We hire out robot sets by the week to schools and holiday clubs, where children lean on them, drop leads over them and drive them into walls.
We need a small tracked robot chassis with two motors, delivered as a kit that our workshop puts together and fits with our own electronics.

1. Volume is 2,000 kits a year, at no more than €22 each ex works.
2. It fits a storage tray: within 185 mm long, 165 mm wide and 65 mm high before our boards go on. It weighs under 400 g.
3. It carries 0.3 kg of cells and boards on top. Loaded, at 6 V, it runs at 0.4 m/s or more on a hard floor, and turns on the spot for a few seconds at a time.
4. Our motor driver gives 1.5 A to each motor and takes 2.54 mm jumper pins.
5. The top takes boards with M3 screws, mostly on 10 mm centres (we supply the hole list). It also takes a micro servo (opening 12.5 x 23 mm, screws 28 mm apart) and a rocker switch (opening 14 x 19.5 mm). Three line sensors, M3, sit 15 mm apart low at the front.
6. Nothing breaks under a hand leaning with 100 N on the middle of the top, a 30 N outward pull on the outermost part near either end, or both motors stalled at 6 V.
7. It clears floor cables 8 mm high between its tracks.
8. We change tracks without tools between hires, and motors with hand tools.
9. It is used in dry rooms but travels in unheated vans, in damp weather too.
10. The maker is an educational-kit workshop with a router, laser cutter, printers and drill presses. Moulders, sheet-metal and turning shops, and hobby-parts traders supply it.

**Design reasoning**

**What a week on hire asks**

I measure y to the rear, x to the left and z up from the ground. The chassis should weigh about 0.35 kg, so with 0.3 kg on top the floor carries 6.4 N.

Rolling on a soft track costs perhaps 12% of that: 6.4 x 0.12 x 0.025 / 2 = 0.01 N m at each drive wheel. Turning on the spot is the hard case. With friction of 1, a contact length of 115 mm and tracks 117 mm apart, each track must push 6.4 x 115 / 4 / 117 = 1.6 N. That is 0.04 N m, or 0.05 with rolling. I allow 0.06 for an uneven load.

The price points to the yellow TT gearmotor with 48:1 gears: 200 rpm at 6 V, 0.08 N m stalled, about 1 A stalled. A metal-geared motor has more in hand, but two of them would take too much of €22. The TT motor's lasting torque is only about 0.02 N m. Straight running sits inside that, and spot turns draw on the stall torque, for seconds only. The brief allows exactly that.

At 0.01 N m the motor slows to about 175 rpm. A 40 mm drive wheel would then give 0.37 m/s, which is too slow. A 50 mm wheel gives 0.46 m/s. The idler has no speed to make, so it can be 40 mm.

**The hull**

Moulded hull parts would need perhaps €20,000 of tools, or €10 a kit in the first year. Steel sheet of 1 mm needs no mould, but about 350 cm² of it weighs 275 g and takes the chassis past 400 g. Folded aluminium is light enough, but bare solder joints can short on it. Laser-cut plywood needs no tooling, insulates, and weighs about 115 g for the hull. A broken side is simply cut again.

Floor and deck are 4 mm thick and 80 mm wide. The gearmotors lie along the walls at the rear, 0.35 mm above the floor. Four 35 mm brass posts carry the deck just clear of the walls, with room under it for leads.

The hand's 100 N bends the deck between posts 129.5 mm apart. The weakest line crosses two slots and two holes at y = 2.5, where 49 mm of wood is left: 50 N x 54 mm / (49 x 4² / 6) = 21 MPa. Good plywood takes 40 or more along the grain, so I want the face grain running nose to tail.

The floor's tenons pass through both sides, and four steel angles hold the sides on. Under the leaning hand each track pushes up with 50 N, 18.5 mm outside the wall's inner face. The two angles on a side are 12 and 8 mm wide. At 0.8 mm thick they could carry that 925 N mm alone only at about 430 MPa, and mild steel yields near 235. So they are 1.5 mm thick, which brings it to 925 / 7.5 = 123 MPa, at most 174 across the screw holes, and their foot screws stand 6 mm in from the wall, clear of the bend. What the wood round tenons and screws takes is not in that sum, so I will test that joint.

Each side is a 4 mm wall with a 3 mm skin over it. One thick sheet would be simpler, but the skin traps things behind it: the drive hub's flange and the idler axle's square nut. The skin also buries the motor screws' heads, which lie behind the drive wheel.

**From a 9 mm shaft to a wheel**

The motor's shaft stands out 9 mm and the side takes 7 of them, so the shaft cannot drive a wheel directly. A stub hub could reach out and carry the wheel overhung. But the leaning hand puts 29 N on each rear wheel, 17.5 mm from where the shaft's flats begin. That is 508 N mm on a section of 10.4 mm³, or 49 MPa in acetal that yields near 60.

So each side gets an outer rail of 3 mm plywood on two 22 mm brass posts, and the wheels run between rail and skin. The hub is one acetal moulding. It takes the shaft's flats, drives the wheel by a hexagon 6.8 mm over its flats, and ends in a 4.2 mm journal in the rail. The gearbox then carries about 11 N in place of 29, with little bending. The kit needs 4,000 hubs a year, enough for a simple mould.

A pull on the rail's tail also needs holding. With only the posts to hold it, 30 N at 66 mm would give about 75 MPa beside them and could break the rail. A flat-headed self-tapper in the hub's end therefore catches the tail, and the hub's flange pulls on the skin. At the front, the M2.5 axle screw ties the rail to the hull's side.

**Wheels from flat sheet**

Each wheel is a stack 19 mm wide: a 4 mm nut disc, a rim, two cores, a second rim and a cap, each of those 3 mm. Three M2.5 screws hold all but the nut disc, which is glued on. Laser cutting makes every disc, and only the caps need countersinking afterwards. The drive wheel's cores are sprockets.

The track is a bought rubber ring, 180 x 20, with 77 links and one row of inner lugs. The lugs run between the rims and keep the track from walking off. Hard-linked tracks have pins to lose. On these wheels the ring stretches from 360 to 372.8 mm. At 65 Shore A that is about 4 MPa x 20 mm² x 0.035 = 2.8 N in each run. With 1.8 mm of bearing play closed and a ring 2.5 mm too long, 1.9 N is left. A stalled motor pulls 0.08 / 0.025 = 3.2 N, and half of that, 1.6 N, keeps the return run taut. So I leave out a tensioner.

**Room for damp wood**

Sheets come within 0.15 mm and swell in a damp van. Between the hub's neck and its screw head there are 20.3 mm for 19 mm of discs, spacer and rail. Five thick sheets use 0.75 of the 1.3 mm play, which leaves 0.55 for swelling. The idler turns on a fixed 5 mm brass sleeve with 1.5 mm of end play, of which 0.75 is left in the same case. Nylon spacers keep both caps about 1 mm off the rail.

**Leads, assembly and repair**

The motor leads are soldered, held by hot-melt glue, and run forward between floor and deck to jumper pins. The lead from each motor's upper tag first passes through a thermal switch, glued with epoxy along the top of the steel can. They cross no moving joint.

The angles go on the floor first. Each wall gets its axle nut, skin and rail posts, then goes onto the tenons. The hub enters from inside, then the gearmotor with its thermal switch. The floor has a window under each gearmotor's lower nut for a spanner. The drive wheel follows, then the rail with the idler already threaded on its axle screw, then the track, and the deck last. M2.5 threads get low-strength threadlocker.

The rail lies inside the track's loop, so a track stretches on and off with every screw tight. A motor costs more work: four deck screws, the one under the rear post beside it, four at the rail and two of its own.

**Check against the brief**

- Size: met, 164.5 of 185 long, 149 of 165 over the rail screws, 56.5 of 65 over the deck screws.
- Mass: met by estimate, 330 to 360 of 400 g depending on the plywood.
- Payload and speed: met by calculation, 0.46 m/s loaded for the 0.4 asked.
- Spot turns: to be tested. They need about three times the lasting torque and the full 6 V.
- Driver and pins: met, about 1 A of 1.5 stalled, 2.54 mm pins.
- Boards, servo, switch, sensors: met, with openings of 12.5 x 23 and 14 x 19.5, servo screws 28 apart and sensors 15. Two pairs of deck holes run together and one runs into a slot, which costs a few positions if both are wanted at once. The buyer must still say which he needs.
- Hand on top: met in the deck, 21 of 40 MPa, if the face grain runs nose to tail, which the cutting drawing must still state. The joint between floor and sides is to be tested.
- Outward pull: met in the rail, about 6 MPa at the front, and 10 at the posts once the tail has taken up its 0.8 mm of play. Met by calculation at the steel angles: at the tail, 27 N x 11 mm on 3 mm³ is about 100 MPa, and at the front, 39 N x 11 mm on 4.5 mm³ is about 95. Mild steel yields near 235, and angles of 0.8 mm would bend at about 350. An inward push on the tail ends in the gearmotor's shaft, and is to be tested.
- Stall: met for the hub, 80 N mm on about 55 mm³ of hollow hexagon, or 1.5 MPa where acetal shears near 35. The track keeps 1.9 N where 1.6 is needed, and soft or aged rubber could use that up, so whether it skips is to be tested (if so, the axles must move apart). So is how long the windings last stalled. A robot held against a wall draws four times the lasting torque, which the 1.5 A driver doesn't cut off, and the motor can get hot enough to burn a child's fingers. Each motor therefore has a self-resetting thermal switch on its steel can, wired into its lead. It opens at 50 °C, give or take 5, and bare metal at 55 °C takes about ten seconds to burn. It takes next to nothing of the 6 V. How far the can warms on before and after the switch opens is to be tested, and so is whether repeated spot turns or a long run trip it.
- Cables: met, 9 mm under the walls, 8.7 with the idler's play taken up. Line sensors under the floor have only about 3 mm above such a cable, so their height is to be asked.
- Driving into walls: not shown. The tracks' noses hit first, with about 0.07 J, and what the idler axles take is to be tested.
- Tracks without tools: met by layout, with the effort to be tested. Motors with hand tools: met, eleven screws, if the spare comes with its leads soldered on and its thermal switch fitted.
- Damp: met on play if every sheet is thick. Thick discs with thin sides leave only 0.1 mm at the drive wheel, and 12 mm of discs swell more than 7 mm of side. The hub spacer must therefore be shorter, and that case is to be tested. Wear of the idler's wooden bores is to be tested.
- Price: not costed, and to be worked out against €22 before release. Plywood, TT motors, a trade track and a single moulded piece serve it.

Two more weak spots remain. The axle nut's wooden pocket holds only an estimated 0.1 to 0.2 N m, so that screw is tightened gently, to a torque still to be set by trial. Each nut disc is held to its wheel by glue alone, whose grip after damp is to be tested.

design.py (build123d, millimetres) builds the pieces and their assembly, and ends with product, the parts list, where each made piece names the folder of its shop programs. Its other words: bodies: what moves as one, the first standing still; joins: how the copies of a body hold; joints: a tree, each at 0 in the pose drawn; couples: gears, screws, belts and cables; rolls: how it runs on the floor; cables: drawn only; order: each copy with the way it comes from, and how far; show: about six seconds of the product at work; along: threaded on before the wire is fixed; carries: the load of its use; yearly: how many are made in a year; spec: the ratings, loads, sizes and flows of such a product; drives: what moves each axis; tools: tool points with their payload. Part 1 of 2:

FILE: design.py
"""Wooden tracked robot chassis: a laser-cut plywood kit with two TT gearmotors and two rubber tracks.

The nose points to -y and the vehicle's left side is +x. Upright pieces are drawn as seen from the left:
their X runs to the rear, their Y up. The right wall and skin are the left ones' mirror images.
"""

from math import acos, asin, atan2, cos, degrees, hypot, pi, radians, sin, tan

from build123d import *


# Plywood, bought sanded to within 0.15, and clearance holes
THICK = 4
THIN = 3
M25_HOLE = 2.9
M3_HOLE = 3.4
JOINT_PLAY = 0.25  # tenons and nuts in their slots

# Fasteners: ISO 7045, ISO 4762, ISO 10642, ISO 4032, DIN 562 and ISO 10511
# Each M2.5 screw takes a drop of low-strength threadlocker in its nut or post
PAN_HEAD = {2.5: (5, 2.1), 3: (5.6, 2.4)}  # across, high
CAP_HEAD_D, CAP_HEAD_H, CAP_HEAD_KEY = 4.5, 2.5, 2
SUNK_HEAD_D, SUNK_HEAD_KEY = 5.6, 1.5
NUT_AF, NUT_H = 5, 2  # plain M2.5 nut
SQUARE_NUT_W, SQUARE_NUT_H = 5, 1.6  # M2.5, for the idler's axle
LOCK_NUT_AF, LOCK_NUT_HEXAGON_H, LOCK_NUT_H = 5.5, 2.4, 4  # M3 with a nylon insert, for the gearmotors
HEAD_PLAY = 0.6  # round a head that lies in the skin

# Track: the trade's 180 x 20 band, a soft round ring of equal links. It is drawn as fitted, stretched 3.5% over the rims.
# That is 12.8 of length and 2.8 N in each run. With all bearing play closed (1.8) and a ring 0.7% too long (2.5), 1.9 N are left;
# a stalled motor needs 1.6 N to keep the return run taut. So there is no tensioner.
TRACK_FLAT_L = 180  # the free ring pressed flat: half of its inner length
TRACK_SHORE = 65
TRACK_LINKS = 77
TRACK_BAND_W = 17
TRACK_BAND_T = 1.2
TRACK_RIB_W = 20  # over the ribs' pointed ends
TRACK_RIB_D = 1.6
TRACK_T = 2  # from the wheel's rim to the top of a rib
RIB_NOTCH_AT, RIB_NOTCH_W, RIB_NOTCH_DEPTH = 3.3, 1.6, 0.3
CELL_PITCH, CELL_LONG, CELL_WIDE, CELL_NARROW, CELL_WEB, CELL_DEPTH = 6.6, 2.6, 3.4, 2.2, 0.5, 0.4
LUG_H = 2.5  # drive and guide lugs inside the band
LUG_ROOT, LUG_TIP = 2.2, 0.8  # along the band
LUG_ROOT_W, LUG_TIP_W = 5.2, 4  # across it

# Axes
DRIVE_D = 50
IDLER_D = 40
DRIVE_Y = 62.5
IDLER_Y = -53
DRIVE_Z = DRIVE_D / 2 + TRACK_T
IDLER_Z = IDLER_D / 2 + TRACK_T
DRIVE_AXLE, IDLER_AXLE = (DRIVE_Y, DRIVE_Z), (IDLER_Y, IDLER_Z)
DRIVE_TURN = 120  # of each wheel's first screw, from the rear upward
IDLER_TURNS = (166, 108)  # left, right

# Floor
HULL_W = 80
NOSE_Y = -66
TAIL_Y = 83
FLOOR_TOP = DRIVE_Z - 11.6  # just under the gearmotors
FLOOR_Z = FLOOR_TOP - THICK
TONGUE_W, TONGUE_OUT, TONGUE_R = 40, 3.5, 2
GRID = 10
FLOOR_ROWS = {-51.5: 4, -31.5: 6, -11.5: 6, 8.5: 6, 28.5: 4, 48.5: 2, 68.5: 4}  # y: holes in the row
SENSOR_PITCH, SENSOR_ROWS = 15, (-66, -61)
TENON_L, TENON_LEAD, TENON_YS = 12, 0.6, (-42, 20, 57)
TENON_SHORT = 0.3  # of the skin's outer face, so that on thin sheets they stay clear of the idler
SPANNER_W, SPANNER_L, SPANNER_R = 14, 14, 2  # window under each gearmotor's lower nut

# Deck
POST_L, POST_AF = 35, 4.7  # 3/16 inch hexagon
POST_X, POST_YS = 25, (-51.5, 78)
POSTS = [(side * POST_X, y) for side in (1, -1) for y in POST_YS]
DECK_Z = FLOOR_TOP + POST_L
DECK_NOSE_W, DECK_NOSE_R, DECK_TAIL_R = 40, 3, 1
FULL_ROW = range(-35, 36, GRID)
DECK_ROWS = {  # y: the x of its holes; those off the grid take the screws of the buyer's boards
    78: (-15, -5, 5, 15),
    70: FULL_ROW,
    60: FULL_ROW,
    50: FULL_ROW,
    49: (-18, 18),
    41: (17,),
    35.5: (-36, -30.5, 25),
    30: FULL_ROW,
    15: (-35, -25, -5, 5, 25, 35),
    7.5: (-36,),
    2.5: (-30.5, 25),
    -5: (-35, -25, -15, -5, 5, 25, 35),
    -7.5: (15,),
    -15: FULL_ROW,
    -25: (25, 35),
    -26: (0,),
    -35: (-15, 15, 25, 35),
    -45: (25, 35),
}
SLOT_L, SLOT_W, SLOT_R, SLOT_X, SLOT_YS = 12, 5, 1, 10, (41, 21.5, 2, -26)
SERVO_W, SERVO_L, SERVO_Y = 12.5, 23, -49.5  # window for an SG90 micro servo
SERVO_SCREWS, SERVO_HOLE = 28, 2
SWITCH_W, SWITCH_L, SWITCH_AT = 14, 19.5, (-30, -35.5)  # window for a KCD1 rocker switch

# Walls and rails
WALL_X = HULL_W / 2
SKIN_X = WALL_X + THICK
SKIN_OUT = SKIN_X + THIN
WALL_BOTTOM = 9
WALL_NOSE_Z, WALL_BROW = 32, (-48.5, 40.5)
WALL_CREST = (66, 49.5)
WALL_TAIL_Z = 42
WALL_ROUND, WALL_FOOT_R = 9, 2
PINHOLE_AT, PINHOLE_D = (-60.5, 28.5), 1
POCKET_L, POCKET_W, POCKET_R, POCKET_DEPTH = 7.5, SQUARE_NUT_W + 0.2, 1.5, SQUARE_NUT_H + 0.2  # two sides of the axle's square nut lie on it
PEG_HOLE = 4.5  # for the TT gearmotor's peg
RAIL_POST_L = 22
RAIL_POST_Y, RAIL_POST_ZS = 3, (21.5, 31)
RAIL_X = SKIN_OUT + RAIL_POST_L
RAIL_NOSE_R, RAIL_TAIL_R = 10, 13.5
POST_THREAD = 8  # depth in each end of a post
BRACKET_Y, BRACKET_W, BRACKET_T = -26, 12, 1.5
TAIL_BRACKET_Y, TAIL_BRACKET_W = 78.5, 8  # behind the gearmotor
BRACKET_FOOT, BRACKET_H = 9, 20
BRACKET_FOOT_HOLE, BRACKET_WALL_HOLE = 6, 11  # from its heel, clear of the bend and with room for a nut driver
BRACKET_FEET = [(side * (WALL_X - BRACKET_FOOT_HOLE), y) for side in (1, -1) for y in (BRACKET_Y, TAIL_BRACKET_Y)]

# Wheels
WHEEL_STACK = (THICK, THIN, THIN, THIN, THIN, THIN)  # nut disc, rim, two cores, rim, cap
WHEEL_W = sum(WHEEL_STACK)
WHEEL_X = SKIN_OUT + (RAIL_POST_L - WHEEL_W) / 2
DISC_X = [WHEEL_X + sum(WHEEL_STACK[:k]) for k in range(len(WHEEL_STACK))]
TRACK_X = DISC_X[3]
WHEEL_SCREWS = 3
WHEEL_SCREW_L = 18  # 1 past its nut and 1 short of the wheel's inner face
CAP_STEP = 2.5  # a cap's radius is this much under the rim's
DRIVE = dict(d=DRIVE_D, screw_r=15, window_r=13.5, window_d=11, eye_d=19)
IDLER = dict(d=IDLER_D, screw_r=12.5, window_r=10, window_d=7, eye_d=15)
CAP_BLEND = 3
IDLER_CORE_D = 33  # clears the track's lugs
SPROCKET_D, SPROCKET_PLAY = 49, 0.4
SPROCKET_TEETH = 11 * WHEEL_SCREWS  # the discs' teeth line up however they are stacked
AXLE_PLAY = 0.5  # of the wood on the idler's sleeve and round the hub's neck
AXLE_SLEEVE_D, AXLE_SLEEVE_BORE = 5, 2.7  # as long as the rail posts
WASHER_D, WASHER_BORE, WASHER_T = 10, 5.1, 0.5  # DIN 988 shim ring 5 x 10 between skin and idler, which leaves the plywood room to vary and swell
SPACER_D, SPACER_BORE, SPACER_L = 10, 5.3, 4  # between each wheel's outer rim and the rail: it keeps the cap 1 off the rail

# TT gearmotor: Z is its output shaft, Z = 0 its inner side
BOX_FRONT, BOX_BACK, BOX_W, BOX_T, BOX_WALL, BOX_R = 11.3, -26.3, 22.5, 18.8, 1.3, 5
BOX_MID = BOX_T / 2
BOX_X = WALL_X - BOX_T
BOX_ROOM_BACK = -17.5
NECK_END, NECK_T = -37, 16.8
EAR_AT, EAR_W, EAR_T = 14.3, 5.4, 3
MOUNT_AT, MOUNT_PITCH, MOUNT_D = -20.5, 17.5, 3
PEG_D, PEG_H = 4, 2
CASE_SCREWS = [(-23.9, 5.8), (-23.9, -5.8)]
CASE_SCREW_D, CASE_SCREW_L, CASE_HEAD_D, CASE_HEAD_H = 1.7, 12, 3.2, 1.4
HOOK_AT, HOOK_L, HOOK_W = -32, 2, 4.5
STRAP_W, STRAP_T, STRAP_END = 8, 0.7, -28
SHAFT_D, SHAFT_FLATS, SHAFT_OUT, SHAFT_FLAT_L, SHAFT_LEAD = 5.4, 3.7, 9, 8, 0.4
SHAFT_PILOT, SHAFT_PILOT_L = 1.8, 7
SHAFT_END = BOX_T + SHAFT_OUT
RUN = 0.1  # play of the gearmotor's plain bearings
MODULE, BACKLASH = 0.5, 0.1
CROWN_STAGE, SPUR_STAGE, LAST_STAGE = (8, 24), (15, 30), (9, 36)  # teeth: 3 x 2 x 2 x 4 = 48
LAST_SHIFT = 0.35
LAYSHAFT = -MODULE * sum(SPUR_STAGE) / 2
PIN_D, PIN_SEAT = 2, 0.5
LOW_MESH, MID_MESH, TOP_MESH = (1.4, 4.2), (12.2, 14.3), (14.6, 17.4)  # heights of the three spur stages
CROWN_DISC, CROWN_RIM = (4.6, 6.7), (5.3, 6.8)  # heights, radii
PINION_SPAN = (-20, -16)
CAN_D, CAN_FLATS, CAN_L, CAN_WALL = 20.2, 15.1, 20, 0.7
CAN_END = BOX_BACK - CAN_L
CAN_BOSS_D, CAN_BOSS_L = 6, 1.3
END_CAP_L, END_BOSS_D, END_BOSS_L = 4.7, 10, 1.3
MOTOR_END = CAN_END - END_CAP_L - END_BOSS_L
ARMATURE_D, ARMATURE_L, ARMATURE_AT, ARMATURE_SHAFT_D = 12.4, 8, -35.5, 2
POLE_W, POLE_SHOE, POLE_GAP, COIL_T = 2, 1, 1.8, 1.5
MAGNET_L, MAGNET_W, AIR_GAP = 13, 11, 0.4
COMMUTATOR_D = 3.6
TAG_AT, TAG_W, TAG_T, TAG_SPREAD, TAG_OUT = CAN_END - 1.8, 2, 0.25, 5.5, 3

# Drive hub: one moulding from the motor's shaft to the outside of the rail, with Z = 0 on the shaft's end
HUB_X = BOX_X + SHAFT_END
HUB_END_PLAY, HUB_HEAD_PLAY = 0.5, 0.3  # of its flange behind the skin, and of the rail under its screw's head
HUB_FLANGE_D, HUB_FLANGE_PLAY = 12, 1.5  # lies in the wall, behind the skin
HUB_NECK_D = 9  # passes the skin and the nut disc; its end stops the inner rim
HUB_NECK_PLAY = 0.5  # of that rim before it: room for thick or damp discs, so that the hub screw never clamps the rail
HUB_HEXAGON_AF, HUB_HEXAGON_PLAY = 7, 0.2  # drives rims and sprockets
HUB_BOSS_D = AXLE_SLEEVE_D  # carries the spacer
HUB_BEARING_D, HUB_BEARING_PLAY = 4.5, 0.3  # in the rail
HUB_SOCKET_L, HUB_SOCKET_PLAY = SHAFT_FLAT_L - 0.2, 0.1  # for the TT gearmotor's shaft, 5.4 across and 3.7 over its flats
HUB_FLANGE_TOP = SKIN_X - HUB_END_PLAY - HUB_X
HUB_NECK_TOP = DISC_X[1] - HUB_NECK_PLAY - HUB_X
HUB_HEXAGON_TOP = DISC_X[5] - 0.8 - HUB_X
HUB_BOSS_TOP = RAIL_X - 1 - HUB_X
HUB_TOP = RAIL_X + THIN + HUB_HEAD_PLAY - HUB_X
HUB_CORE_D, HUB_CORE_L = 3.2, 12
HUB_LEAD, HUB_ROOT_R, HUB_DRAFT = 0.3, 0.5, 0.6
HUB_SCREW_D, HUB_SCREW_L, HUB_SCREW_HEAD = 2.3, 10, (6, 0.8)  # its thin flat head holds the rail's tail, and lies on the rail, not in it
HUB_SCREW_PILOT, HUB_SCREW_HOLE = 1.75, 2.4

# Leads with 2.54 mm jumper pins
LEAD_D = 1.2
LEAD_AT = (TAG_AT + TAG_W / 2 - LEAD_D, BOX_MID - CAN_FLATS / 2 - TAG_OUT + LEAD_D / 2)  # its solder joint, along the gearmotor's X and Z
BEAD_L, BEAD_W, BEAD_H, BEAD_R = 6, 3.2, 4, 1.5  # hot-melt glue over that joint
THERMAL_W, THERMAL_L, THERMAL_H = 7.5, 20, 4  # thermal switch along the top of the motor's can
THERMAL_GLUE_L, THERMAL_GLUE_T = 8.5, 0.2  # the glue under it, on the steel
THERMAL_AT = NECK_END - 0.3  # its closed end, along the gearmotor's X
THERMAL_LEAD_AT = 2  # its two leads, from its middle
PLUG_W, PLUG_L, PLUG_PIN_W, PLUG_PIN_L = 2.54, 14, 0.64, 6.5
PLUGS = {  # mouth of the housing, and the way its pin points
    "left red": ((7, -30.5, 19), (-0.25, -1, -0.3)),
    "left black": ((10.5, -32.5, 20.5), (-0.3, -1, -0.3)),
    "right red": ((-26.5, -57, 26.5), (0, 0, -1)),
    "right black": ((-19.5, -58.5, 31), (0.25, -0.1, -1)),
}

UP = (Align.CENTER, Align.CENTER, Align.MIN)
DOWN = (Align.CENTER, Align.CENTER, Align.MAX)


# ---------------------------------------------------------------- hull

def make_floor():
    half, tongue = HULL_W / 2, TONGUE_W / 2
    with BuildPart() as floor:
        with BuildSketch() as plan:
            Polygon((-half, TAIL_Y), (-half, NOSE_Y), (-tongue - TONGUE_OUT, NOSE_Y), (-tongue, NOSE_Y - TONGUE_OUT),
                    (tongue, NOSE_Y - TONGUE_OUT), (tongue + TONGUE_OUT, NOSE_Y), (half, NOSE_Y), (half, TAIL_Y), align=None)
            fillet([v for v in plan.vertices() if abs(v.X) < half - 1], TONGUE_R)
            with Locations([(0, y) for y in TENON_YS]):
                Rectangle(2 * (SKIN_OUT - TENON_SHORT), TENON_L)  # tenons through wall and skin
            chamfer([v for v in plan.vertices() if abs(v.X) > SKIN_X], TENON_LEAD)
            with Locations([(side * (BOX_X - LOCK_NUT_H), DRIVE_Y + MOUNT_AT) for side in (1, -1)]):
                RectangleRounded(SPANNER_W, SPANNER_L, SPANNER_R, mode=Mode.SUBTRACT)
        extrude(amount=THICK)
        for y, count in FLOOR_ROWS.items():
            with Locations((0, y)), GridLocations(GRID, 0, count, 1):
                Hole(M3_HOLE / 2)
        with Locations([(0, y) for y in SENSOR_ROWS]), GridLocations(SENSOR_PITCH, 0, 3, 1):
            Hole(M3_HOLE / 2)
        with Locations(POSTS):
            Hole(M25_HOLE / 2)
        with Locations(BRACKET_FEET):
            Hole(M25_HOLE / 2)
    return floor.part


def make_deck():
    half, nose = HULL_W / 2, DECK_NOSE_W / 2
    with BuildPart() as deck:
        with BuildSketch() as plan:
            Polygon((-half, TAIL_Y), (-half, POST_YS[0]), (-nose, NOSE_Y), (nose, NOSE_Y), (half, POST_YS[0]), (half, TAIL_Y), align=None)
            fillet([v for v in plan.vertices() if v.Y < 0], DECK_NOSE_R)
            fillet([v for v in plan.vertices() if v.Y > 0], DECK_TAIL_R)
            with Locations([(side * SLOT_X, y) for side in (1, -1) for y in SLOT_YS]):
                RectangleRounded(SLOT_L, SLOT_W, SLOT_R, mode=Mode.SUBTRACT)
            with Locations((0, SERVO_Y)):
                Rectangle(SERVO_W, SERVO_L, mode=Mode.SUBTRACT)
            with Locations(SWITCH_AT):
                Rectangle(SWITCH_W, SWITCH_L, mode=Mode.SUBTRACT)
        extrude(amount=THICK)
        with Locations([(x, y) for y, xs in DECK_ROWS.items() for x in xs]):
            Hole(M3_HOLE / 2)
        with Locations(POSTS):
            Hole(M25_HOLE / 2)
        with Locations((0, SERVO_Y)), GridLocations(0, SERVO_SCREWS, 1, 2):
            Hole(SERVO_HOLE / 2)
    return deck.part


MOTOR_HOLES = [(DRIVE_Y + MOUNT_AT, DRIVE_Z + way * MOUNT_PITCH / 2) for way in (-1, 1)]
BRACKET_SCREW, TAIL_SCREW = ((y, FLOOR_TOP + BRACKET_WALL_HOLE) for y in (BRACKET_Y, TAIL_BRACKET_Y))
RAIL_POSTS = [(RAIL_POST_Y, z) for z in RAIL_POST_ZS]


def side_outline():
    """What wall and skin share: the outline, the mortises, and the holes for axle, rail posts and brackets."""
    with BuildSketch() as side:
        Polygon((NOSE_Y, WALL_BOTTOM), (TAIL_Y, WALL_BOTTOM), (TAIL_Y, WALL_TAIL_Z), WALL_CREST, WALL_BROW, (NOSE_Y, WALL_NOSE_Z), align=None)
        fillet([v for v in side.vertices() if round(v.Y) in (WALL_NOSE_Z, WALL_TAIL_Z)], WALL_ROUND)
        fillet(side.vertices().group_by(Axis.Y)[0], WALL_FOOT_R)
        with Locations([(y, FLOOR_Z + THICK / 2) for y in TENON_YS]):
            Rectangle(TENON_L + JOINT_PLAY, THICK + JOINT_PLAY, mode=Mode.SUBTRACT)
        with Locations(IDLER_AXLE, BRACKET_SCREW, TAIL_SCREW, *RAIL_POSTS):
            Circle(M25_HOLE / 2, mode=Mode.SUBTRACT)
    return side.sketch


def side_wall(mirrored):
    """Its outer face is up. The idler axle's square nut lies in the pocket, which keeps it from turning, and draws on the skin that covers it."""
    with BuildPart() as wall:
        extrude(side_outline(), amount=THICK)
        with Locations(DRIVE_AXLE):
            Hole((HUB_FLANGE_D + HUB_FLANGE_PLAY) / 2)
        with Locations(MOTOR_HOLES):
            Hole(M3_HOLE / 2)
        with Locations((DRIVE_Y + LAYSHAFT, DRIVE_Z)):
            Hole(PEG_HOLE / 2)
        with Locations(PINHOLE_AT):
            Hole(PINHOLE_D / 2)
        with BuildSketch(Plane.XY.offset(THICK)), Locations(IDLER_AXLE):
            RectangleRounded(POCKET_L, POCKET_W, POCKET_R)
        extrude(amount=-POCKET_DEPTH, mode=Mode.SUBTRACT)
        if mirrored:
            mirror(about=Plane.YZ, mode=Mode.REPLACE)
    return wall.part


def make_left_wall():
    return side_wall(False)


def make_right_wall():
    return side_wall(True)


def wall_skin(mirrored):
    """The wall's outer layer, outer face up. It keeps the drive hub in, and the screw heads behind the drive wheel lie in it."""
    with BuildPart() as skin:
        extrude(side_outline(), amount=THIN)
        with Locations(DRIVE_AXLE):
            Hole((HUB_NECK_D + AXLE_PLAY) / 2)
        with Locations(MOTOR_HOLES):
            Hole((PAN_HEAD[3][0] + HEAD_PLAY) / 2)
        with Locations((*TAIL_SCREW, THIN)):
            CounterSinkHole(M25_HOLE / 2, SUNK_HEAD_D / 2, counter_sink_angle=90)
        if mirrored:
            mirror(about=Plane.YZ, mode=Mode.REPLACE)
    return skin.part


def make_left_skin():
    return wall_skin(False)


def make_right_skin():
    return wall_skin(True)


def polar(r, angle, centre=(0, 0)):
    return (centre[0] + r * cos(radians(angle)), centre[1] + r * sin(radians(angle)))


AXLE_GAP = hypot(DRIVE_Y - IDLER_Y, DRIVE_Z - IDLER_Z)
AXLE_SLOPE = degrees(atan2(DRIVE_Z - IDLER_Z, DRIVE_Y - IDLER_Y))


def tangent_angles(nose_r, tail_r):
    """Where the lower and the upper tangent leave two circles about the axles."""
    spread = 90 + degrees(asin((tail_r - nose_r) / AXLE_GAP))
    return AXLE_SLOPE - spread, AXLE_SLOPE + spread


def round_both_axles(nose_r, tail_r):
    """A circle about each axle, and the tangents between them."""
    nose, tail = IDLER_AXLE, DRIVE_AXLE
    low, high = tangent_angles(nose_r, tail_r)
    with BuildSketch() as shape:
        with BuildLine():
            back = ThreePointArc([polar(tail_r, a, tail) for a in (low, AXLE_SLOPE, high)])
            front = ThreePointArc([polar(nose_r, a, nose) for a in (high, AXLE_SLOPE + 180, low)])
            Line(back @ 1, front @ 0)
            Line(front @ 1, back @ 0)
        make_face()
    return shape.sketch


def make_rail():
    with BuildPart() as rail:
        extrude(round_both_axles(RAIL_NOSE_R, RAIL_TAIL_R), amount=THIN)
        with Locations(IDLER_AXLE, *RAIL_POSTS):
            Hole(M25_HOLE / 2)
        with Locations(DRIVE_AXLE):
            Hole(HUB_BEARING_D / 2)  # the drive hub's outer bearing
    return rail.part


# ---------------------------------------------------------------- wheels

def spoked_disc(wheel, d, bore=0, nuts=False):
    """A disc of a wheel's stack: three windows, and between them three screw holes or nut pockets. Without a bore it fits the hub's hexagon."""
    with BuildSketch() as disc:
        Circle(d / 2)
        with PolarLocations(wheel["window_r"], WHEEL_SCREWS, 180 / WHEEL_SCREWS):
            Circle(wheel["window_d"] / 2, mode=Mode.SUBTRACT)
        with PolarLocations(wheel["screw_r"], WHEEL_SCREWS):
            if nuts:
                RegularPolygon((NUT_AF + JOINT_PLAY) / 2, 6, major_radius=False, mode=Mode.SUBTRACT)
            else:
                Circle(M25_HOLE / 2, mode=Mode.SUBTRACT)
        if bore:
            Circle(bore / 2, mode=Mode.SUBTRACT)
        else:
            RegularPolygon(HUB_HEXAGON_AF / 2, 6, major_radius=False, mode=Mode.SUBTRACT)
    return disc.sketch


def shaft_section(play=0):
    """The TT gearmotor's shaft: 5.4 across, 3.7 over its two flats."""
    with BuildSketch() as section:
        Circle((SHAFT_D + play) / 2)
        Rectangle(SHAFT_FLATS + play, 2 * SHAFT_D, mode=Mode.INTERSECT)
    return section.sketch


def wheel_cap(wheel):
    """The outermost disc, with a three-lobed opening and sunk screw heads."""
    with BuildSketch() as opening:
        Circle(wheel["eye_d"] / 2)
        with PolarLocations(wheel["window_r"] / 2, WHEEL_SCREWS, 180 / WHEEL_SCREWS):
            SlotCenterToCenter(wheel["window_r"], wheel["window_d"])
        fillet([v for v in opening.vertices() if abs(hypot(v.X, v.Y) - wheel["eye_d"] / 2) < 0.01], CAP_BLEND)
    with BuildPart() as cap:
        Cylinder(wheel["d"] / 2 - CAP_STEP, THIN, align=UP)
        extrude(opening.sketch, amount=THIN, mode=Mode.SUBTRACT)
        with Locations((0, 0, THIN)), PolarLocations(wheel["screw_r"], WHEEL_SCREWS):
            CounterSinkHole(M25_HOLE / 2, SUNK_HEAD_D / 2, counter_sink_angle=90)
    return cap.part


def make_drive_hub():
    """The motor's flats drive it, and its hexagon the wheel. It runs on the motor's shaft and in the rail, one on each side of the wheel,
    and its flange is caught between the shaft's end and the skin."""
    slope, across = tan(radians(HUB_DRAFT)), HUB_HEXAGON_AF - HUB_HEXAGON_PLAY
    flange, neck, boss, journal = HUB_FLANGE_D / 2, HUB_NECK_D / 2, HUB_BOSS_D / 2, (HUB_BEARING_D - HUB_BEARING_PLAY) / 2
    corners = across / 2 / cos(radians(30)) + RUN
    with BuildPart() as hub:
        with BuildSketch(Plane.XZ) as profile:
            Polygon((0, -HUB_SOCKET_L), (flange, -HUB_SOCKET_L), (flange, HUB_FLANGE_TOP), (neck, HUB_FLANGE_TOP),
                    (neck, HUB_NECK_TOP - HUB_LEAD), (neck - HUB_LEAD, HUB_NECK_TOP), (corners, HUB_NECK_TOP),
                    (corners, HUB_HEXAGON_TOP - 3 * HUB_LEAD), (corners - 3 * HUB_LEAD, HUB_HEXAGON_TOP), (boss, HUB_HEXAGON_TOP),
                    (boss, HUB_BOSS_TOP - 2 * HUB_LEAD), (journal, HUB_BOSS_TOP),
                    (journal, HUB_TOP - HUB_LEAD), (journal - HUB_LEAD, HUB_TOP), (0, HUB_TOP), align=None)
            fillet([profile.vertices().sort_by_distance(root)[0] for root in ((neck, HUB_FLANGE_TOP), (boss, HUB_HEXAGON_TOP), (journal, HUB_BOSS_TOP))], HUB_ROOT_R)
        revolve(axis=Axis.Z)
        with BuildSketch(Plane.XY.offset(HUB_NECK_TOP)):
            Circle(HUB_FLANGE_D / 2)
            RegularPolygon(across / 2, 6, major_radius=False, mode=Mode.SUBTRACT)
        extrude(amount=HUB_HEXAGON_TOP - HUB_NECK_TOP, mode=Mode.SUBTRACT)
        for depth, widened in ((0, 0), (HUB_SOCKET_L - HUB_LEAD, 0), (HUB_SOCKET_L, HUB_LEAD)):  # the socket, and its lead-in
            with BuildSketch(Plane.XY.offset(-depth)):
                add(shaft_section(HUB_SOCKET_PLAY + 2 * (slope * depth + widened)))
        loft(ruled=True, mode=Mode.SUBTRACT)
        Cone(HUB_CORE_D / 2, HUB_CORE_D / 2 - slope * HUB_CORE_L, HUB_CORE_L, align=UP, mode=Mode.SUBTRACT)
        for d, foot, top in ((HUB_SCREW_PILOT, HUB_CORE_L, HUB_BOSS_TOP), (HUB_SCREW_HOLE, HUB_BOSS_TOP, HUB_TOP)):  # the screw bites only behind the journal
            with Locations((0, 0, foot)):
                Cone(d / 2, d / 2 + slope * (top - foot), top - foot, align=UP, mode=Mode.SUBTRACT)
    return hub.part


def make_drive_nut_disc():
    with BuildPart() as disc:
        extrude(spoked_disc(DRIVE, DRIVE_D, HUB_NECK_D + AXLE_PLAY, nuts=True), amount=THICK)
    return disc.part


def make_drive_rim():
    with BuildPart() as rim:
        extrude(spoked_disc(DRIVE, DRIVE_D), amount=THIN)
    return rim.part


def make_sprocket():
    root, seat = DRIVE_D / 2 - LUG_H - SPROCKET_PLAY, SPROCKET_D / 2
    narrow, wide = LUG_TIP / 2 + SPROCKET_PLAY, LUG_ROOT / 2 + SPROCKET_PLAY
    with BuildPart() as sprocket:
        extrude(spoked_disc(DRIVE, SPROCKET_D), amount=THIN)
        with BuildSketch(), PolarLocations(0, SPROCKET_TEETH):
            Polygon((root, -narrow), (seat, -wide), (seat, wide), (root, narrow), align=None)  # a gap for each lug
        extrude(amount=THIN, mode=Mode.SUBTRACT)
    return sprocket.part


def make_drive_cap():
    return wheel_cap(DRIVE)


def make_idler_nut_disc():
    with BuildPart() as disc:
        extrude(spoked_disc(IDLER, IDLER_D, AXLE_SLEEVE_D + AXLE_PLAY, nuts=True), amount=THICK)
    return disc.part


def make_idler_rim():
    with BuildPart() as rim:
        extrude(spoked_disc(IDLER, IDLER_D, AXLE_SLEEVE_D + AXLE_PLAY), amount=THIN)
    return rim.part


def make_idler_core():
    with BuildPart() as core:
        extrude(spoked_disc(IDLER, IDLER_CORE_D, AXLE_SLEEVE_D + AXLE_PLAY), amount=THIN)
    return core.part


def make_idler_cap():
    return wheel_cap(IDLER)


# ---------------------------------------------------------------- track, bought as a ring

def link_places(shift=0):
    """One place for each link on the line of the wheels' rims, with X pointing outward; shift is in links.
    The links are evenly spaced on the middle of the stretched band, at 4.89; the sprocket's pitch there is 4.87."""
    nose_r, tail_r = ((d + TRACK_BAND_T) / 2 for d in (IDLER_D, DRIVE_D))
    low, high = tangent_angles(nose_r, tail_r)
    tail_arc, nose_arc = radians(high - low) * tail_r, radians(360 - high + low) * nose_r
    run = AXLE_GAP * sin(radians(high - AXLE_SLOPE))
    loop = tail_arc + nose_arc + 2 * run
    first = radians(DRIVE_TURN - 360 / WHEEL_SCREWS - low) * tail_r  # a lug in each gap of the sprocket
    places = []
    for link in range(TRACK_LINKS):
        s = (first + (link + shift) * loop / TRACK_LINKS) % loop
        if s < tail_arc + run:
            centre, r, start, arc = DRIVE_AXLE, tail_r, low, tail_arc
        else:
            centre, r, start, arc, s = IDLER_AXLE, nose_r, high, nose_arc, s - tail_arc - run
        places.append(Pos(*centre) * Rot(Z=start + degrees(min(s, arc) / r)) * Pos(r - TRACK_BAND_T / 2, max(s - arc, 0)))
    return places


def track_rib():
    """A cross rib with pointed ends that stand out past the band, and two notches in its tread."""
    r, ends = TRACK_RIB_D / 2, TRACK_RIB_W / 2
    axis = TRACK_T - r
    with BuildPart() as rib:
        with BuildSketch(Plane.XZ):
            Polygon((axis, -ends), (axis + r / 2, -ends), (TRACK_T, r - ends), (TRACK_T, ends - r), (axis + r / 2, ends), (axis, ends), align=None)
        revolve(axis=Axis((axis, 0, 0), (0, 0, 1)))
        with Locations((TRACK_T, 0, RIB_NOTCH_AT), (TRACK_T, 0, -RIB_NOTCH_AT)):
            Box(2 * RIB_NOTCH_DEPTH, 2 * TRACK_RIB_D, RIB_NOTCH_W, mode=Mode.SUBTRACT)
    return rib.part


def track_lug():
    with BuildPart() as lug:
        with BuildSketch(Plane.YZ):
            Rectangle(LUG_ROOT, LUG_ROOT_W)
        with BuildSketch(Plane.YZ.offset(-LUG_H)):
            Rectangle(LUG_TIP, LUG_TIP_W)
        loft(ruled=True)
        extrude(lug.faces().sort_by(Axis.X)[-1], amount=TRACK_BAND_T / 2)  # its root, in the band
    return lug.part


def track_cells():
    """The tread between two ribs: three trapezoid cells, and two upside down between them, each with a cross web."""
    long, wide, narrow = CELL_LONG / 2, CELL_WIDE / 2, CELL_NARROW / 2
    near, far = (CELL_PITCH / 2 - half - CELL_WEB for half in (wide, narrow))
    with BuildPart() as cells:
        with BuildSketch(Plane.YZ.offset(TRACK_BAND_T - CELL_DEPTH)):
            with GridLocations(0, CELL_PITCH, 1, 2):
                Polygon((-long, -far), (long, -near), (long, near), (-long, far), align=None)
            with Locations((-CELL_WEB / 2, 0)):
                Rectangle(CELL_WEB, TRACK_BAND_W, mode=Mode.SUBTRACT)
            with GridLocations(0, CELL_PITCH, 1, 3):
                Polygon((-long, -narrow), (long, -wide), (long, wide), (-long, narrow), align=None)
        extrude(amount=2 * CELL_DEPTH)
    return cells.part


def make_track():
    """The band as it lies on the wheels."""
    rib, lug, cells = track_rib(), track_lug(), track_cells()
    outside = round_both_axles(IDLER_D / 2 + TRACK_BAND_T, DRIVE_D / 2 + TRACK_BAND_T)
    inside = round_both_axles(IDLER_D / 2, DRIVE_D / 2)
    with BuildPart() as track:
        extrude(outside, amount=TRACK_BAND_W / 2, both=True)
        extrude(inside, amount=TRACK_BAND_W / 2, both=True, mode=Mode.SUBTRACT)
        with Locations(link_places()):
            add([rib, lug], clean=False)
        with Locations(link_places(0.5)):
            add(cells, clean=False, mode=Mode.SUBTRACT)
    return track.part


# ---------------------------------------------------------------- TT gearmotor, bought as a unit

def across_motor(x):
    """A plane square to the motor's axis."""
    return Plane((x, 0, BOX_MID), x_dir=(0, 1, 0), z_dir=(1, 0, 0))


def can_section(grow=0):
    with BuildSketch() as section:
        Circle(CAN_D / 2 + grow)
        Rectangle(2 * CAN_D, CAN_FLATS + 2 * grow, mode=Mode.INTERSECT)
    return section.sketch


def gear_section(teeth, facing, shift=0):
    """An involute gear of 20 degrees pressure angle, with a tooth at the angle facing."""
    pitch = MODULE * teeth / 2
    base, root, tip = pitch * cos(radians(20)), pitch - MODULE * (1.25 - shift), pitch + MODULE * (1 + shift)
    involute = lambda r: tan(acos(min(base / r, 1))) - acos(min(base / r, 1))
    thickness = MODULE * (pi / 2 + 2 * shift * tan(radians(20))) - BACKLASH / 2
    half = lambda r: degrees(thickness / (2 * pitch) + involute(pitch) - involute(r))
    with BuildSketch() as gear:
        with BuildLine():  # one arc for each flank
            for k in range(teeth):
                at = facing + 360 * k / teeth
                rise = ThreePointArc([polar(r, at - half(r)) for r in (root, pitch, tip)])
                fall = ThreePointArc([polar(r, at + half(r)) for r in (tip, pitch, root)])
                Line(rise @ 1, fall @ 0)
                Line(fall @ 1, polar(root, at + 360 / teeth - half(root)))
        make_face()
    return gear.sketch


def gearbox_half(keep):
    """The yellow case, parted through the motor's axis."""
    room_l = BOX_FRONT - BOX_WALL - BOX_ROOM_BACK
    with BuildPart() as case:
        with BuildSketch() as plan:
            with Locations(((BOX_FRONT + BOX_BACK) / 2, 0)):
                Rectangle(BOX_FRONT - BOX_BACK, BOX_W)
            fillet(plan.vertices().group_by(Axis.X)[-1], BOX_R)
        extrude(amount=BOX_T)
        with BuildSketch(across_motor(BOX_BACK)):  # neck
            Circle(BOX_W / 2 - RUN)
            Rectangle(BOX_W, NECK_T, mode=Mode.INTERSECT)
            add(can_section(), mode=Mode.SUBTRACT)
        extrude(amount=NECK_END - BOX_BACK)
        with Locations([(HOOK_AT, 0, BOX_MID + way * NECK_T / 2) for way in (1, -1)]):
            Box(HOOK_L, HOOK_W, 2 * STRAP_T)  # hooks for the strap
        with BuildSketch(Plane.XY.offset(BOX_MID)):  # front ear
            with Locations((EAR_AT + EAR_W / 2, 0)):
                Rectangle(EAR_AT + EAR_W / 2 - BOX_FRONT, EAR_W, align=(Align.MAX, Align.CENTER))
        extrude(amount=EAR_T / 2, both=True)
        with Locations((LAYSHAFT, 0, BOX_T)):
            Cylinder(PEG_D / 2, PEG_H, align=UP)
        with BuildSketch(Plane.XY.offset(BOX_WALL)):  # room for the gears
            with Locations((BOX_ROOM_BACK + room_l / 2, 0)):
                RectangleRounded(room_l, BOX_W - 2 * BOX_WALL, BOX_R - BOX_WALL)
            with Locations((LAYSHAFT, 0)):
                Circle(MODULE * (SPUR_STAGE[1] / 2 + 2))
            with Locations((BOX_BACK + CAN_BOSS_L, 0)):
                Rectangle(room_l, CAN_BOSS_D + 1, align=(Align.MIN, Align.CENTER))
        extrude(amount=BOX_T - 2 * BOX_WALL, mode=Mode.SUBTRACT)
        with Locations(across_motor(BOX_BACK)):
            Cylinder(CAN_BOSS_D / 2, CAN_BOSS_L, align=UP, mode=Mode.SUBTRACT)
        with Locations((0, 0, PIN_SEAT), (LAYSHAFT, 0, PIN_SEAT)):
            Cylinder(PIN_D / 2, BOX_T - 2 * PIN_SEAT, align=UP, mode=Mode.SUBTRACT)
        with Locations((0, 0, BOX_T)):
            Hole((SHAFT_D + RUN) / 2, BOX_WALL)
        with Locations((MOUNT_AT, MOUNT_PITCH / 2), (MOUNT_AT, -MOUNT_PITCH / 2), (EAR_AT, 0)):
            Hole((MOUNT_D + RUN) / 2)
        with Locations((0, 0, BOX_T)), Locations(CASE_SCREWS):
            CounterBoreHole(CASE_SCREW_D / 2, (CASE_HEAD_D + RUN) / 2, CASE_HEAD_H + RUN, CASE_SCREW_L + CASE_HEAD_H + 1)
        split(bisect_by=Plane.XY.offset(BOX_MID), keep=keep)
    return case.part


def make_gearbox_shell():
    return gearbox_half(Keep.BOTTOM)


def make_gearbox_lid():
    return gearbox_half(Keep.TOP)


def make_case_screw():
    return pan_screw(CASE_SCREW_D, CASE_SCREW_L, (CASE_HEAD_D, CASE_HEAD_H))


def gear_pin(top):
    with BuildPart() as pin:
        with Locations((0, 0, PIN_SEAT)):
            Cylinder(PIN_D / 2, top - PIN_SEAT, align=UP)
    return pin.part


def make_main_pin():
    return gear_pin(TOP_MESH[1] - PIN_SEAT)


def make_lay_pin():
    return gear_pin(BOX_T - PIN_SEAT)


def make_crown_gear():
    teeth, (inner, outer) = CROWN_STAGE[1], CROWN_RIM
    pitch_z = BOX_MID - MODULE * CROWN_STAGE[0] / 2
    with BuildPart() as gear:
        with BuildSketch(Plane.XY.offset(LOW_MESH[0])):
            add(gear_section(SPUR_STAGE[0], 0))
        extrude(amount=CROWN_DISC[0] - LOW_MESH[0])
        with Locations((0, 0, CROWN_DISC[0])):
            Cylinder(outer, CROWN_DISC[1] - CROWN_DISC[0], align=UP)
        with BuildPart(mode=Mode.PRIVATE) as tooth:
            with BuildSketch(Plane.YZ.offset(inner)):
                Polygon((-0.9 * MODULE, CROWN_DISC[1]), (0.9 * MODULE, CROWN_DISC[1]), (0.25 * MODULE, pitch_z + 0.7 * MODULE), (-0.25 * MODULE, pitch_z + 0.7 * MODULE), align=None)
            extrude(amount=outer - inner - RUN)
        with PolarLocations(0, teeth, 180 / teeth):
            add(tooth.part)
        with Locations((0, 0, CROWN_DISC[1])):
            Cylinder(PIN_D, MID_MESH[0] - RUN - CROWN_DISC[1], align=UP)  # hub, on which the third gear rides
        Hole((PIN_D + RUN) / 2)
    return gear.part


def make_second_gear():
    with BuildPart() as gear:
        with BuildSketch(Plane.XY.offset(LOW_MESH[0])):
            add(gear_section(SPUR_STAGE[1], 180 / SPUR_STAGE[1]))
        extrude(amount=LOW_MESH[1] - LOW_MESH[0])
        with BuildSketch(Plane.XY.offset(LOW_MESH[1])):
            add(gear_section(SPUR_STAGE[0], 180))
        extrude(amount=TOP_MESH[0] - RUN - LOW_MESH[1])
        Hole((PIN_D + RUN) / 2)
    return gear.part


def make_third_gear():
    with BuildPart() as gear:
        with BuildSketch(Plane.XY.offset(MID_MESH[0])):
            add(gear_section(SPUR_STAGE[1], 180 / SPUR_STAGE[1]))
        extrude(amount=MID_MESH[1] - MID_MESH[0])
        with BuildSketch(Plane.XY.offset(MID_MESH[1])):
            add(gear_section(LAST_STAGE[0], 0, LAST_SHIFT))
        extrude(amount=TOP_MESH[1] - MID_MESH[1])
        Hole((PIN_D + RUN) / 2)
    return gear.part


def make_output_gear():
    """The last gear, in one piece with the flatted shaft."""
    with BuildPart() as gear:
        with BuildSketch(Plane.XY.offset(TOP_MESH[0])):
            add(gear_section(LAST_STAGE[1], 180 / LAST_STAGE[1], -LAST_SHIFT))
        extrude(amount=TOP_MESH[1] - TOP_MESH[0])
        with Locations((0, 0, TOP_MESH[1])):
            Cylinder(SHAFT_D / 2, SHAFT_END - TOP_MESH[1], align=UP)
        chamfer(gear.faces().sort_by(Axis.Z)[-1].edges(), SHAFT_LEAD)
        with Locations((0, 0, SHAFT_END)), PolarLocations((SHAFT_FLATS + SHAFT_D) / 2, 2):
            Box(SHAFT_D, SHAFT_D, SHAFT_FLAT_L, align=DOWN, mode=Mode.SUBTRACT)  # the two flats
        Cylinder((PIN_D + RUN) / 2, TOP_MESH[1], align=UP, mode=Mode.SUBTRACT)
        with Locations((0, 0, SHAFT_END)):
            Hole(SHAFT_PILOT / 2, SHAFT_PILOT_L)
    return gear.part


def make_motor_pinion():
    with BuildPart() as pinion:
        with BuildSketch(across_motor(PINION_SPAN[0])):
            add(gear_section(CROWN_STAGE[0], -90))
            Circle(ARMATURE_SHAFT_D / 2, mode=Mode.SUBTRACT)
        extrude(amount=PINION_SPAN[1] - PINION_SPAN[0])
    return pinion.part


def make_motor_can():
    with BuildPart() as can:
        with BuildSketch(across_motor(CAN_END)):
            add(can_section())
        extrude(amount=CAN_L)
        with BuildSketch(across_motor(CAN_END)):
            add(can_section(-CAN_WALL))
        extrude(amount=CAN_L - CAN_WALL, mode=Mode.SUBTRACT)
        with Locations(across_motor(BOX_BACK)):
            Cylinder(CAN_BOSS_D / 2, CAN_BOSS_L, align=UP)  # front bush
            Hole((ARMATURE_SHAFT_D + RUN) / 2)
    return can.part


def make_motor_magnet():
    with BuildPart() as magnet:
        with BuildSketch(across_motor(ARMATURE_AT)):
            Circle(CAN_D / 2 - CAN_WALL)
            Circle(ARMATURE_D / 2 + AIR_GAP, mode=Mode.SUBTRACT)
            Rectangle(CAN_D, MAGNET_W, align=(Align.MIN, Align.CENTER), mode=Mode.INTERSECT)
        extrude(amount=MAGNET_L / 2, both=True)
    return magnet.part


def make_armature():
    """The shaft with its three-pole stack of laminations."""
    with BuildPart() as armature:
        with BuildSketch(across_motor(ARMATURE_AT)):
            Circle(ARMATURE_D / 2)
            Circle(ARMATURE_D / 2 - POLE_SHOE, mode=Mode.SUBTRACT)
            with PolarLocations(ARMATURE_D / 2, 3, 60):
                Rectangle(4 * POLE_SHOE, POLE_GAP, mode=Mode.SUBTRACT)
            with PolarLocations(0, 3):
                Rectangle((ARMATURE_D - POLE_SHOE) / 2, POLE_W, align=(Align.MIN, Align.CENTER))
            Circle(COMMUTATOR_D / 2)
        extrude(amount=ARMATURE_L / 2, both=True)
        with Locations(across_motor(MOTOR_END + RUN)):
            Cylinder(ARMATURE_SHAFT_D / 2, PINION_SPAN[1] - MOTOR_END - RUN, align=UP)
    return armature.part


def make_winding():
    """Three coils and the commutator."""
    armature = make_armature()
    with BuildPart() as winding:
        with BuildSketch(across_motor(ARMATURE_AT)), PolarLocations(0, 3):
            Rectangle(ARMATURE_D / 2 - 2 * POLE_SHOE + RUN, POLE_W + 2 * COIL_T, align=(Align.MIN, Align.CENTER))
        extrude(amount=ARMATURE_L / 2 + COIL_T, both=True)
        with Locations(across_motor(TAG_AT - TAG_W / 2)):
            Cylinder(COMMUTATOR_D / 2, ARMATURE_AT - ARMATURE_L / 2 - TAG_AT + TAG_W / 2, align=UP)
        add(armature, mode=Mode.SUBTRACT)
    return winding.part


def brush_section():
    """A leaf that lies on the commutator and runs out of the end cap's flat side as a solder tag."""
    leaf, knee = COMMUTATOR_D / 2, -COMMUTATOR_D
    with BuildSketch() as section:
        Polygon((leaf, 1), (leaf, knee), (TAG_SPREAD, knee), (TAG_SPREAD, -CAN_FLATS / 2 - TAG_OUT), (TAG_SPREAD + TAG_T, -CAN_FLATS / 2 - TAG_OUT),
                (TAG_SPREAD + TAG_T, knee + TAG_T), (leaf + TAG_T, knee + TAG_T), (leaf + TAG_T, 1), align=None)
    return section.sketch


def motor_brush(mirrored):
    with BuildPart() as brush:
        with BuildSketch(across_motor(TAG_AT)):
            add(brush_section())
        extrude(amount=TAG_W / 2, both=True)
        if mirrored:
            mirror(about=Plane.XZ, mode=Mode.REPLACE)
    return brush.part


def make_minus_brush():
    return motor_brush(False)


def make_plus_brush():
    return motor_brush(True)


def make_motor_end_cap():
    with BuildPart() as cap:
        with BuildSketch(across_motor(CAN_END)):
            add(can_section())
        extrude(amount=-END_CAP_L)
        fillet(cap.faces().sort_by(Axis.X)[0].edges(), 1)
        with Locations(across_motor(MOTOR_END)):
            Cylinder(END_BOSS_D / 2, END_BOSS_L, align=UP)  # rear bush
            Hole((ARMATURE_SHAFT_D + RUN) / 2)
        with Locations(across_motor(CAN_END)):
            Hole(END_BOSS_D / 2, CAN_END - TAG_AT + TAG_W / 2 + RUN)
        with BuildSketch(across_motor(TAG_AT)):
            add(brush_section())
            mirror(about=Plane.YZ)
        extrude(amount=TAG_W / 2, both=True, mode=Mode.SUBTRACT)
    return cap.part


def make_motor_strap():
    with BuildPart() as strap:
        with Locations((STRAP_END, 0, BOX_MID)):
            Box(STRAP_END - MOTOR_END + STRAP_T, STRAP_W, NECK_T + 2 * STRAP_T, align=(Align.MAX, Align.CENTER, Align.CENTER))
            Box(STRAP_END - MOTOR_END, STRAP_W, NECK_T, align=(Align.MAX, Align.CENTER, Align.CENTER), mode=Mode.SUBTRACT)
        fillet(strap.edges().filter_by(Axis.Y).group_by(Axis.X)[1], 2)
        fillet(strap.edges().filter_by(Axis.Y).group_by(Axis.X)[0], 2 + STRAP_T)
        with Locations((HOOK_AT, 0, BOX_MID)):
            Box(HOOK_L, HOOK_W + RUN, BOX_T, mode=Mode.SUBTRACT)  # windows that catch the hooks
    return strap.part


# ---------------------------------------------------------------- hardware

def pan_screw(d, length, head=None, point=False):
    head_d, head_h = head or PAN_HEAD[d]
    with BuildPart() as screw:
        Cylinder(head_d / 2, head_h, align=UP)
        fillet(screw.edges().filter_by(GeomType.CIRCLE).sort_by(Axis.Z)[-1], 0.55 * head_h)
        Cylinder(d / 2, length, align=DOWN)
        chamfer(screw.edges().filter_by(GeomType.CIRCLE).sort_by(Axis.Z)[0], (0.4 if point else 0.12) * d)
        with BuildSketch(Plane.XZ.offset(-0.1 * d)):  # cross recess
            Polygon((-d / 2, head_h), (-d / 5, head_h / 3), (d / 5, head_h / 3), (d / 2, head_h), align=None)
        blade = extrude(amount=0.2 * d, mode=Mode.SUBTRACT)
        add(blade, rotation=(0, 0, 90), mode=Mode.SUBTRACT)
    return screw.part


def cap_screw(length):
    with BuildPart() as screw:
        Cylinder(CAP_HEAD_D / 2, CAP_HEAD_H, align=UP)
        Cylinder(2.5 / 2, length, align=DOWN)
        rims = screw.edges().filter_by(GeomType.CIRCLE).sort_by(Axis.Z)
        chamfer([rims[0], rims[-1]], 0.25)
        with BuildSketch(Plane.XY.offset(CAP_HEAD_H)):
            RegularPolygon(CAP_HEAD_KEY / 2, 6, major_radius=False)
        extrude(amount=-0.55 * CAP_HEAD_H, mode=Mode.SUBTRACT)
    return screw.part


def sunk_screw(length):
    with BuildPart() as screw:
        Cone(2.5 / 2, SUNK_HEAD_D / 2, (SUNK_HEAD_D - 2.5) / 2, align=DOWN)
        Cylinder(2.5 / 2, length, align=DOWN)
        chamfer(screw.edges().filter_by(GeomType.CIRCLE).sort_by(Axis.Z)[0], 0.25)
        with BuildSketch():
            RegularPolygon(SUNK_HEAD_KEY / 2, 6, major_radius=False)
        extrude(amount=-1.1, mode=Mode.SUBTRACT)
    return screw.part


def hexagon(af, length, bore, depth=None):
    """A nut's body, or with depth a post that is tapped from each end."""
    with BuildPart() as part:
        Cylinder(0.59 * af, length, align=UP)
        chamfer(part.edges().filter_by(GeomType.CIRCLE), 0.08 * af)
        with BuildSketch():
            RegularPolygon(af / 2, 6, major_radius=False)
        extrude(amount=length, mode=Mode.INTERSECT)
        with Locations((0, 0, 0), (0, 0, length)):
            Hole(bore / 2, depth or length)
    return part.part


def make_nut():
    return hexagon(NUT_AF, NUT_H, 2.5)


def make_axle_nut():
    with BuildPart() as nut:
        Box(SQUARE_NUT_W, SQUARE_NUT_W, SQUARE_NUT_H, align=UP)
        Hole(2.5 / 2)
    return nut.part


def make_motor_nut():
    body = hexagon(LOCK_NUT_AF, LOCK_NUT_HEXAGON_H, 3)
    with BuildPart() as nut:
        Cylinder(0.47 * LOCK_NUT_AF, LOCK_NUT_H, align=UP)  # the collar round the nylon insert
        chamfer(nut.edges().filter_by(GeomType.CIRCLE).sort_by(Axis.Z)[-1], 0.07 * LOCK_NUT_AF)
        with Locations((0, 0, LOCK_NUT_HEXAGON_H)):
            Cylinder(LOCK_NUT_AF, LOCK_NUT_HEXAGON_H, align=DOWN, mode=Mode.SUBTRACT)
        add(body)
        Hole(3 / 2)
    return nut.part


def sleeve(d, bore, length):
    with BuildPart() as part:
        Cylinder(d / 2, length, align=UP)
        chamfer(part.edges().filter_by(GeomType.CIRCLE), min(0.1, length / 10))
        Hole(bore / 2)
    return part.part


def make_deck_screw():
    return pan_screw(2.5, 8)


def make_floor_screw():
    return pan_screw(2.5, 8)


def make_bracket_screw():
    return pan_screw(2.5, 8)


def make_side_screw():
    return pan_screw(2.5, 12)


def make_tail_screw():
    return sunk_screw(12)


def make_wheel_screw():
    return sunk_screw(WHEEL_SCREW_L)


def make_motor_screw():
    return pan_screw(3, 30)


def make_hub_screw():
    return pan_screw(HUB_SCREW_D, HUB_SCREW_L, HUB_SCREW_HEAD, point=True)


def make_rail_screw():
    return cap_screw(8)


def make_axle_screw():
    return cap_screw(35)


def make_deck_post():
    return hexagon(POST_AF, POST_L, 2.5, POST_THREAD)


def make_rail_post():
    return hexagon(POST_AF, RAIL_POST_L, 2.5, POST_THREAD)


def make_axle_sleeve():
    return sleeve(AXLE_SLEEVE_D, AXLE_SLEEVE_BORE, RAIL_POST_L)


def make_thrust_washer():
    return sleeve(WASHER_D, WASHER_BORE, WASHER_T)


def make_spacer():
    return sleeve(SPACER_D, SPACER_BORE, SPACER_L)

def steel_angle(width):
    """A pressed steel angle. Its heel is the origin, its foot runs toward -X."""
    with BuildPart() as bracket:
        with BuildSketch(Plane.XZ) as section:
            Rectangle(BRACKET_FOOT, BRACKET_T, align=(Align.MAX, Align.MIN))
            Rectangle(BRACKET_T, BRACKET_H, align=(Align.MAX, Align.MIN))
            fillet(section.vertices().sort_by_distance((0, 0))[0], 2 * BRACKET_T)
            fillet(section.vertices().sort_by_distance((-BRACKET_T, BRACKET_T))[0], BRACKET_T)
        extrude(amount=width / 2, both=True)
        fillet(bracket.edges().filter_by(Axis.X).group_by(Axis.Z)[-1], 2)
        with Locations((-BRACKET_FOOT_HOLE, 0, 0), Plane.YZ * Pos(0, BRACKET_WALL_HOLE)):
            Hole(M25_HOLE / 2, 2 * BRACKET_T)
    return bracket.part


def make_angle_bracket():
    return steel_angle(BRACKET_W)


def make_tail_bracket():
    return steel_angle(TAIL_BRACKET_W)


def make_glue_bead():
    """The lead's strain relief: it lies on the motor's end cap, round the solder tag and the first of the insulation."""
    seat = BOX_MID - CAN_FLATS / 2
    with BuildPart() as bead:
        with Locations((CAN_END - BEAD_L / 2, 0, seat)):
            Box(BEAD_L, BEAD_W, BEAD_H, align=DOWN)
        fillet([edge for edge in bead.edges() if edge.center().Z < seat - RUN], BEAD_R)
        with Locations((TAG_AT, 0, seat)):
            Box(TAG_W, TAG_T, TAG_OUT, align=DOWN, mode=Mode.SUBTRACT)
        with BuildSketch(Plane.YZ.offset(TAG_AT + TAG_W / 2)), Locations((0, LEAD_AT[1])):
            Circle(LEAD_D / 2 + RUN)
        extrude(amount=-BEAD_L, mode=Mode.SUBTRACT)
    return bead.part


def make_thermal_switch():
    """It lies along the top of the motor's can, whose axis is Y here, and is drawn with the glue under it. Its leads leave toward -Y."""
    with BuildPart() as switch:
        with Locations((0, 0, CAN_D / 2 + THERMAL_GLUE_T)):
            Box(THERMAL_W, THERMAL_L, THERMAL_H, align=(Align.CENTER, Align.MAX, Align.MIN))
            Box(THERMAL_W, THERMAL_GLUE_L, 1, align=(Align.CENTER, Align.MAX, Align.MAX))
        Cylinder(CAN_D / 2, 2 * THERMAL_L, rotation=(90, 0, 0), mode=Mode.SUBTRACT)
    return switch.part


def make_plug_housing():
    with BuildPart() as housing:
        Box(PLUG_W, PLUG_W, PLUG_L, align=DOWN)
        chamfer(housing.edges().filter_by(Axis.Z), 0.2)
        Box(PLUG_PIN_W, PLUG_PIN_W, PLUG_L, align=DOWN, mode=Mode.SUBTRACT)
        with Locations((0, 0, -PLUG_L)):
            Hole(LEAD_D / 2 + RUN, PLUG_W)
    return housing.part


def make_plug_pin():
    with BuildPart() as pin:
        with Locations((0, 0, PLUG_PIN_L)):
            Box(PLUG_PIN_W, PLUG_PIN_W, PLUG_PIN_L + PLUG_L - PLUG_W, align=DOWN)
        chamfer(pin.faces().sort_by(Axis.Z)[-1].edges(), 0.2)
    return pin.part


# ---------------------------------------------------------------- places

SIDES = {"left": 1, "right": -1}


def upright(x, thickness):
    """Both places of a piece that is drawn as seen from the left; x is its inner face."""
    return [Plane.YZ.offset(x).location, Plane.YZ.offset(-x - thickness).location]


def outward(x, spots, turn=0, way=1):
    """Places on the left, then on the right, with Z pointing out of the hull (way -1: into it) and X turned from the rear upward."""
    return [Plane((side * x, y, z), x_dir=(0, *polar(1, turn)), z_dir=(side * way, 0, 0)).location for side in SIDES.values() for y, z in spots]


GEARMOTORS = outward(BOX_X, [DRIVE_AXLE])
PLUG_PLACES = [Plane(mouth, z_dir=way, x_dir=(-way[2], 0, way[0])).location for mouth, way in PLUGS.values()]


def on_drive(*xs):
    return [outward(x, [DRIVE_AXLE], DRIVE_TURN)[k] for k in (0, 1) for x in xs]


def on_idler(*xs):
    return [outward(x, [IDLER_AXLE], IDLER_TURNS[k])[k] for k in (0, 1) for x in xs]


def wheel_screw_places(x, turn=Location()):
    """Places of the wheels' screws or nuts: the drive wheels' first, then the idlers'."""
    return [hub * spot * turn for wheel, hubs in ((DRIVE, on_drive(x)), (IDLER, on_idler(x))) for hub in hubs for spot in PolarLocations(wheel["screw_r"], WHEEL_SCREWS)]


def in_gearmotors(*places):
    return [unit * place for unit in GEARMOTORS for place in places or [Location()]]


if __name__ == "__main__":
    floor, deck, left_wall, right_wall, left_skin, right_skin = make_floor(), make_deck(), make_left_wall(), make_right_wall(), make_left_skin(), make_right_skin()
    rail, track = make_rail(), make_track()
    drive_hub, drive_nut_disc, drive_rim, sprocket, drive_cap = make_drive_hub(), make_drive_nut_disc(), make_drive_rim(), make_sprocket(), make_drive_cap()
    idler_nut_disc, idler_rim, idler_core, idler_cap = make_idler_nut_disc(), make_idler_rim(), make_idler_core(), make_idler_cap()
    shell, lid, case_screw, main_pin, lay_pin, strap = make_gearbox_shell(), make_gearbox_lid(), make_case_screw(), make_main_pin(), make_lay_pin(), make_motor_strap()
    crown_gear, second_gear, third_gear, output_gear, pinion = make_crown_gear(), make_second_gear(), make_third_gear(), make_output_gear(), make_motor_pinion()
    can, magnet, armature, winding, end_cap = make_motor_can(), make_motor_magnet(), make_armature(), make_winding(), make_motor_end_cap()
    minus_brush, plus_brush, bead, plug_housing, plug_pin = make_minus_brush(), make_plus_brush(), make_glue_bead(), make_plug_housing(), make_plug_pin()
    thermal_switch = make_thermal_switch()
    deck_post, rail_post, bracket, tail_bracket = make_deck_post(), make_rail_post(), make_angle_bracket(), make_tail_bracket()
    deck_screw, floor_screw, bracket_screw, side_screw, tail_screw = make_deck_screw(), make_floor_screw(), make_bracket_screw(), make_side_screw(), make_tail_screw()
    motor_screw, hub_screw, rail_screw, axle_screw, wheel_screw = make_motor_screw(), make_hub_screw(), make_rail_screw(), make_axle_screw(), make_wheel_screw()
    nut, axle_nut, motor_nut, axle_sleeve, washer, spacer = make_nut(), make_axle_nut(), make_motor_nut(), make_axle_sleeve(), make_thrust_washer(), make_spacer()
    on_layshaft = Pos(LAYSHAFT, 0)
    assembly = Compound(children=[
        Location((0, 0, FLOOR_Z)) * floor,  # Floor-1
        Location((0, 0, DECK_Z)) * deck,  # Deck-1
        Location((WALL_X, 0, 0), (90, 90, 0)) * left_wall,  # Left wall-1
        Location((-WALL_X, 0, 0), (90, -90, 0)) * right_wall,  # Right wall-1
        Location((SKIN_X, 0, 0), (90, 90, 0)) * left_skin,  # Left skin-1
        Location((-SKIN_X, 0, 0), (90, -90, 0)) * right_skin,  # Right skin-1
        *[place * rail for place in upright(RAIL_X, THIN)],  # Rail
        *[place * track for place in upright(TRACK_X, 0)],  # Track
        *[place * drive_hub for place in on_drive(HUB_X)],  # Drive hub
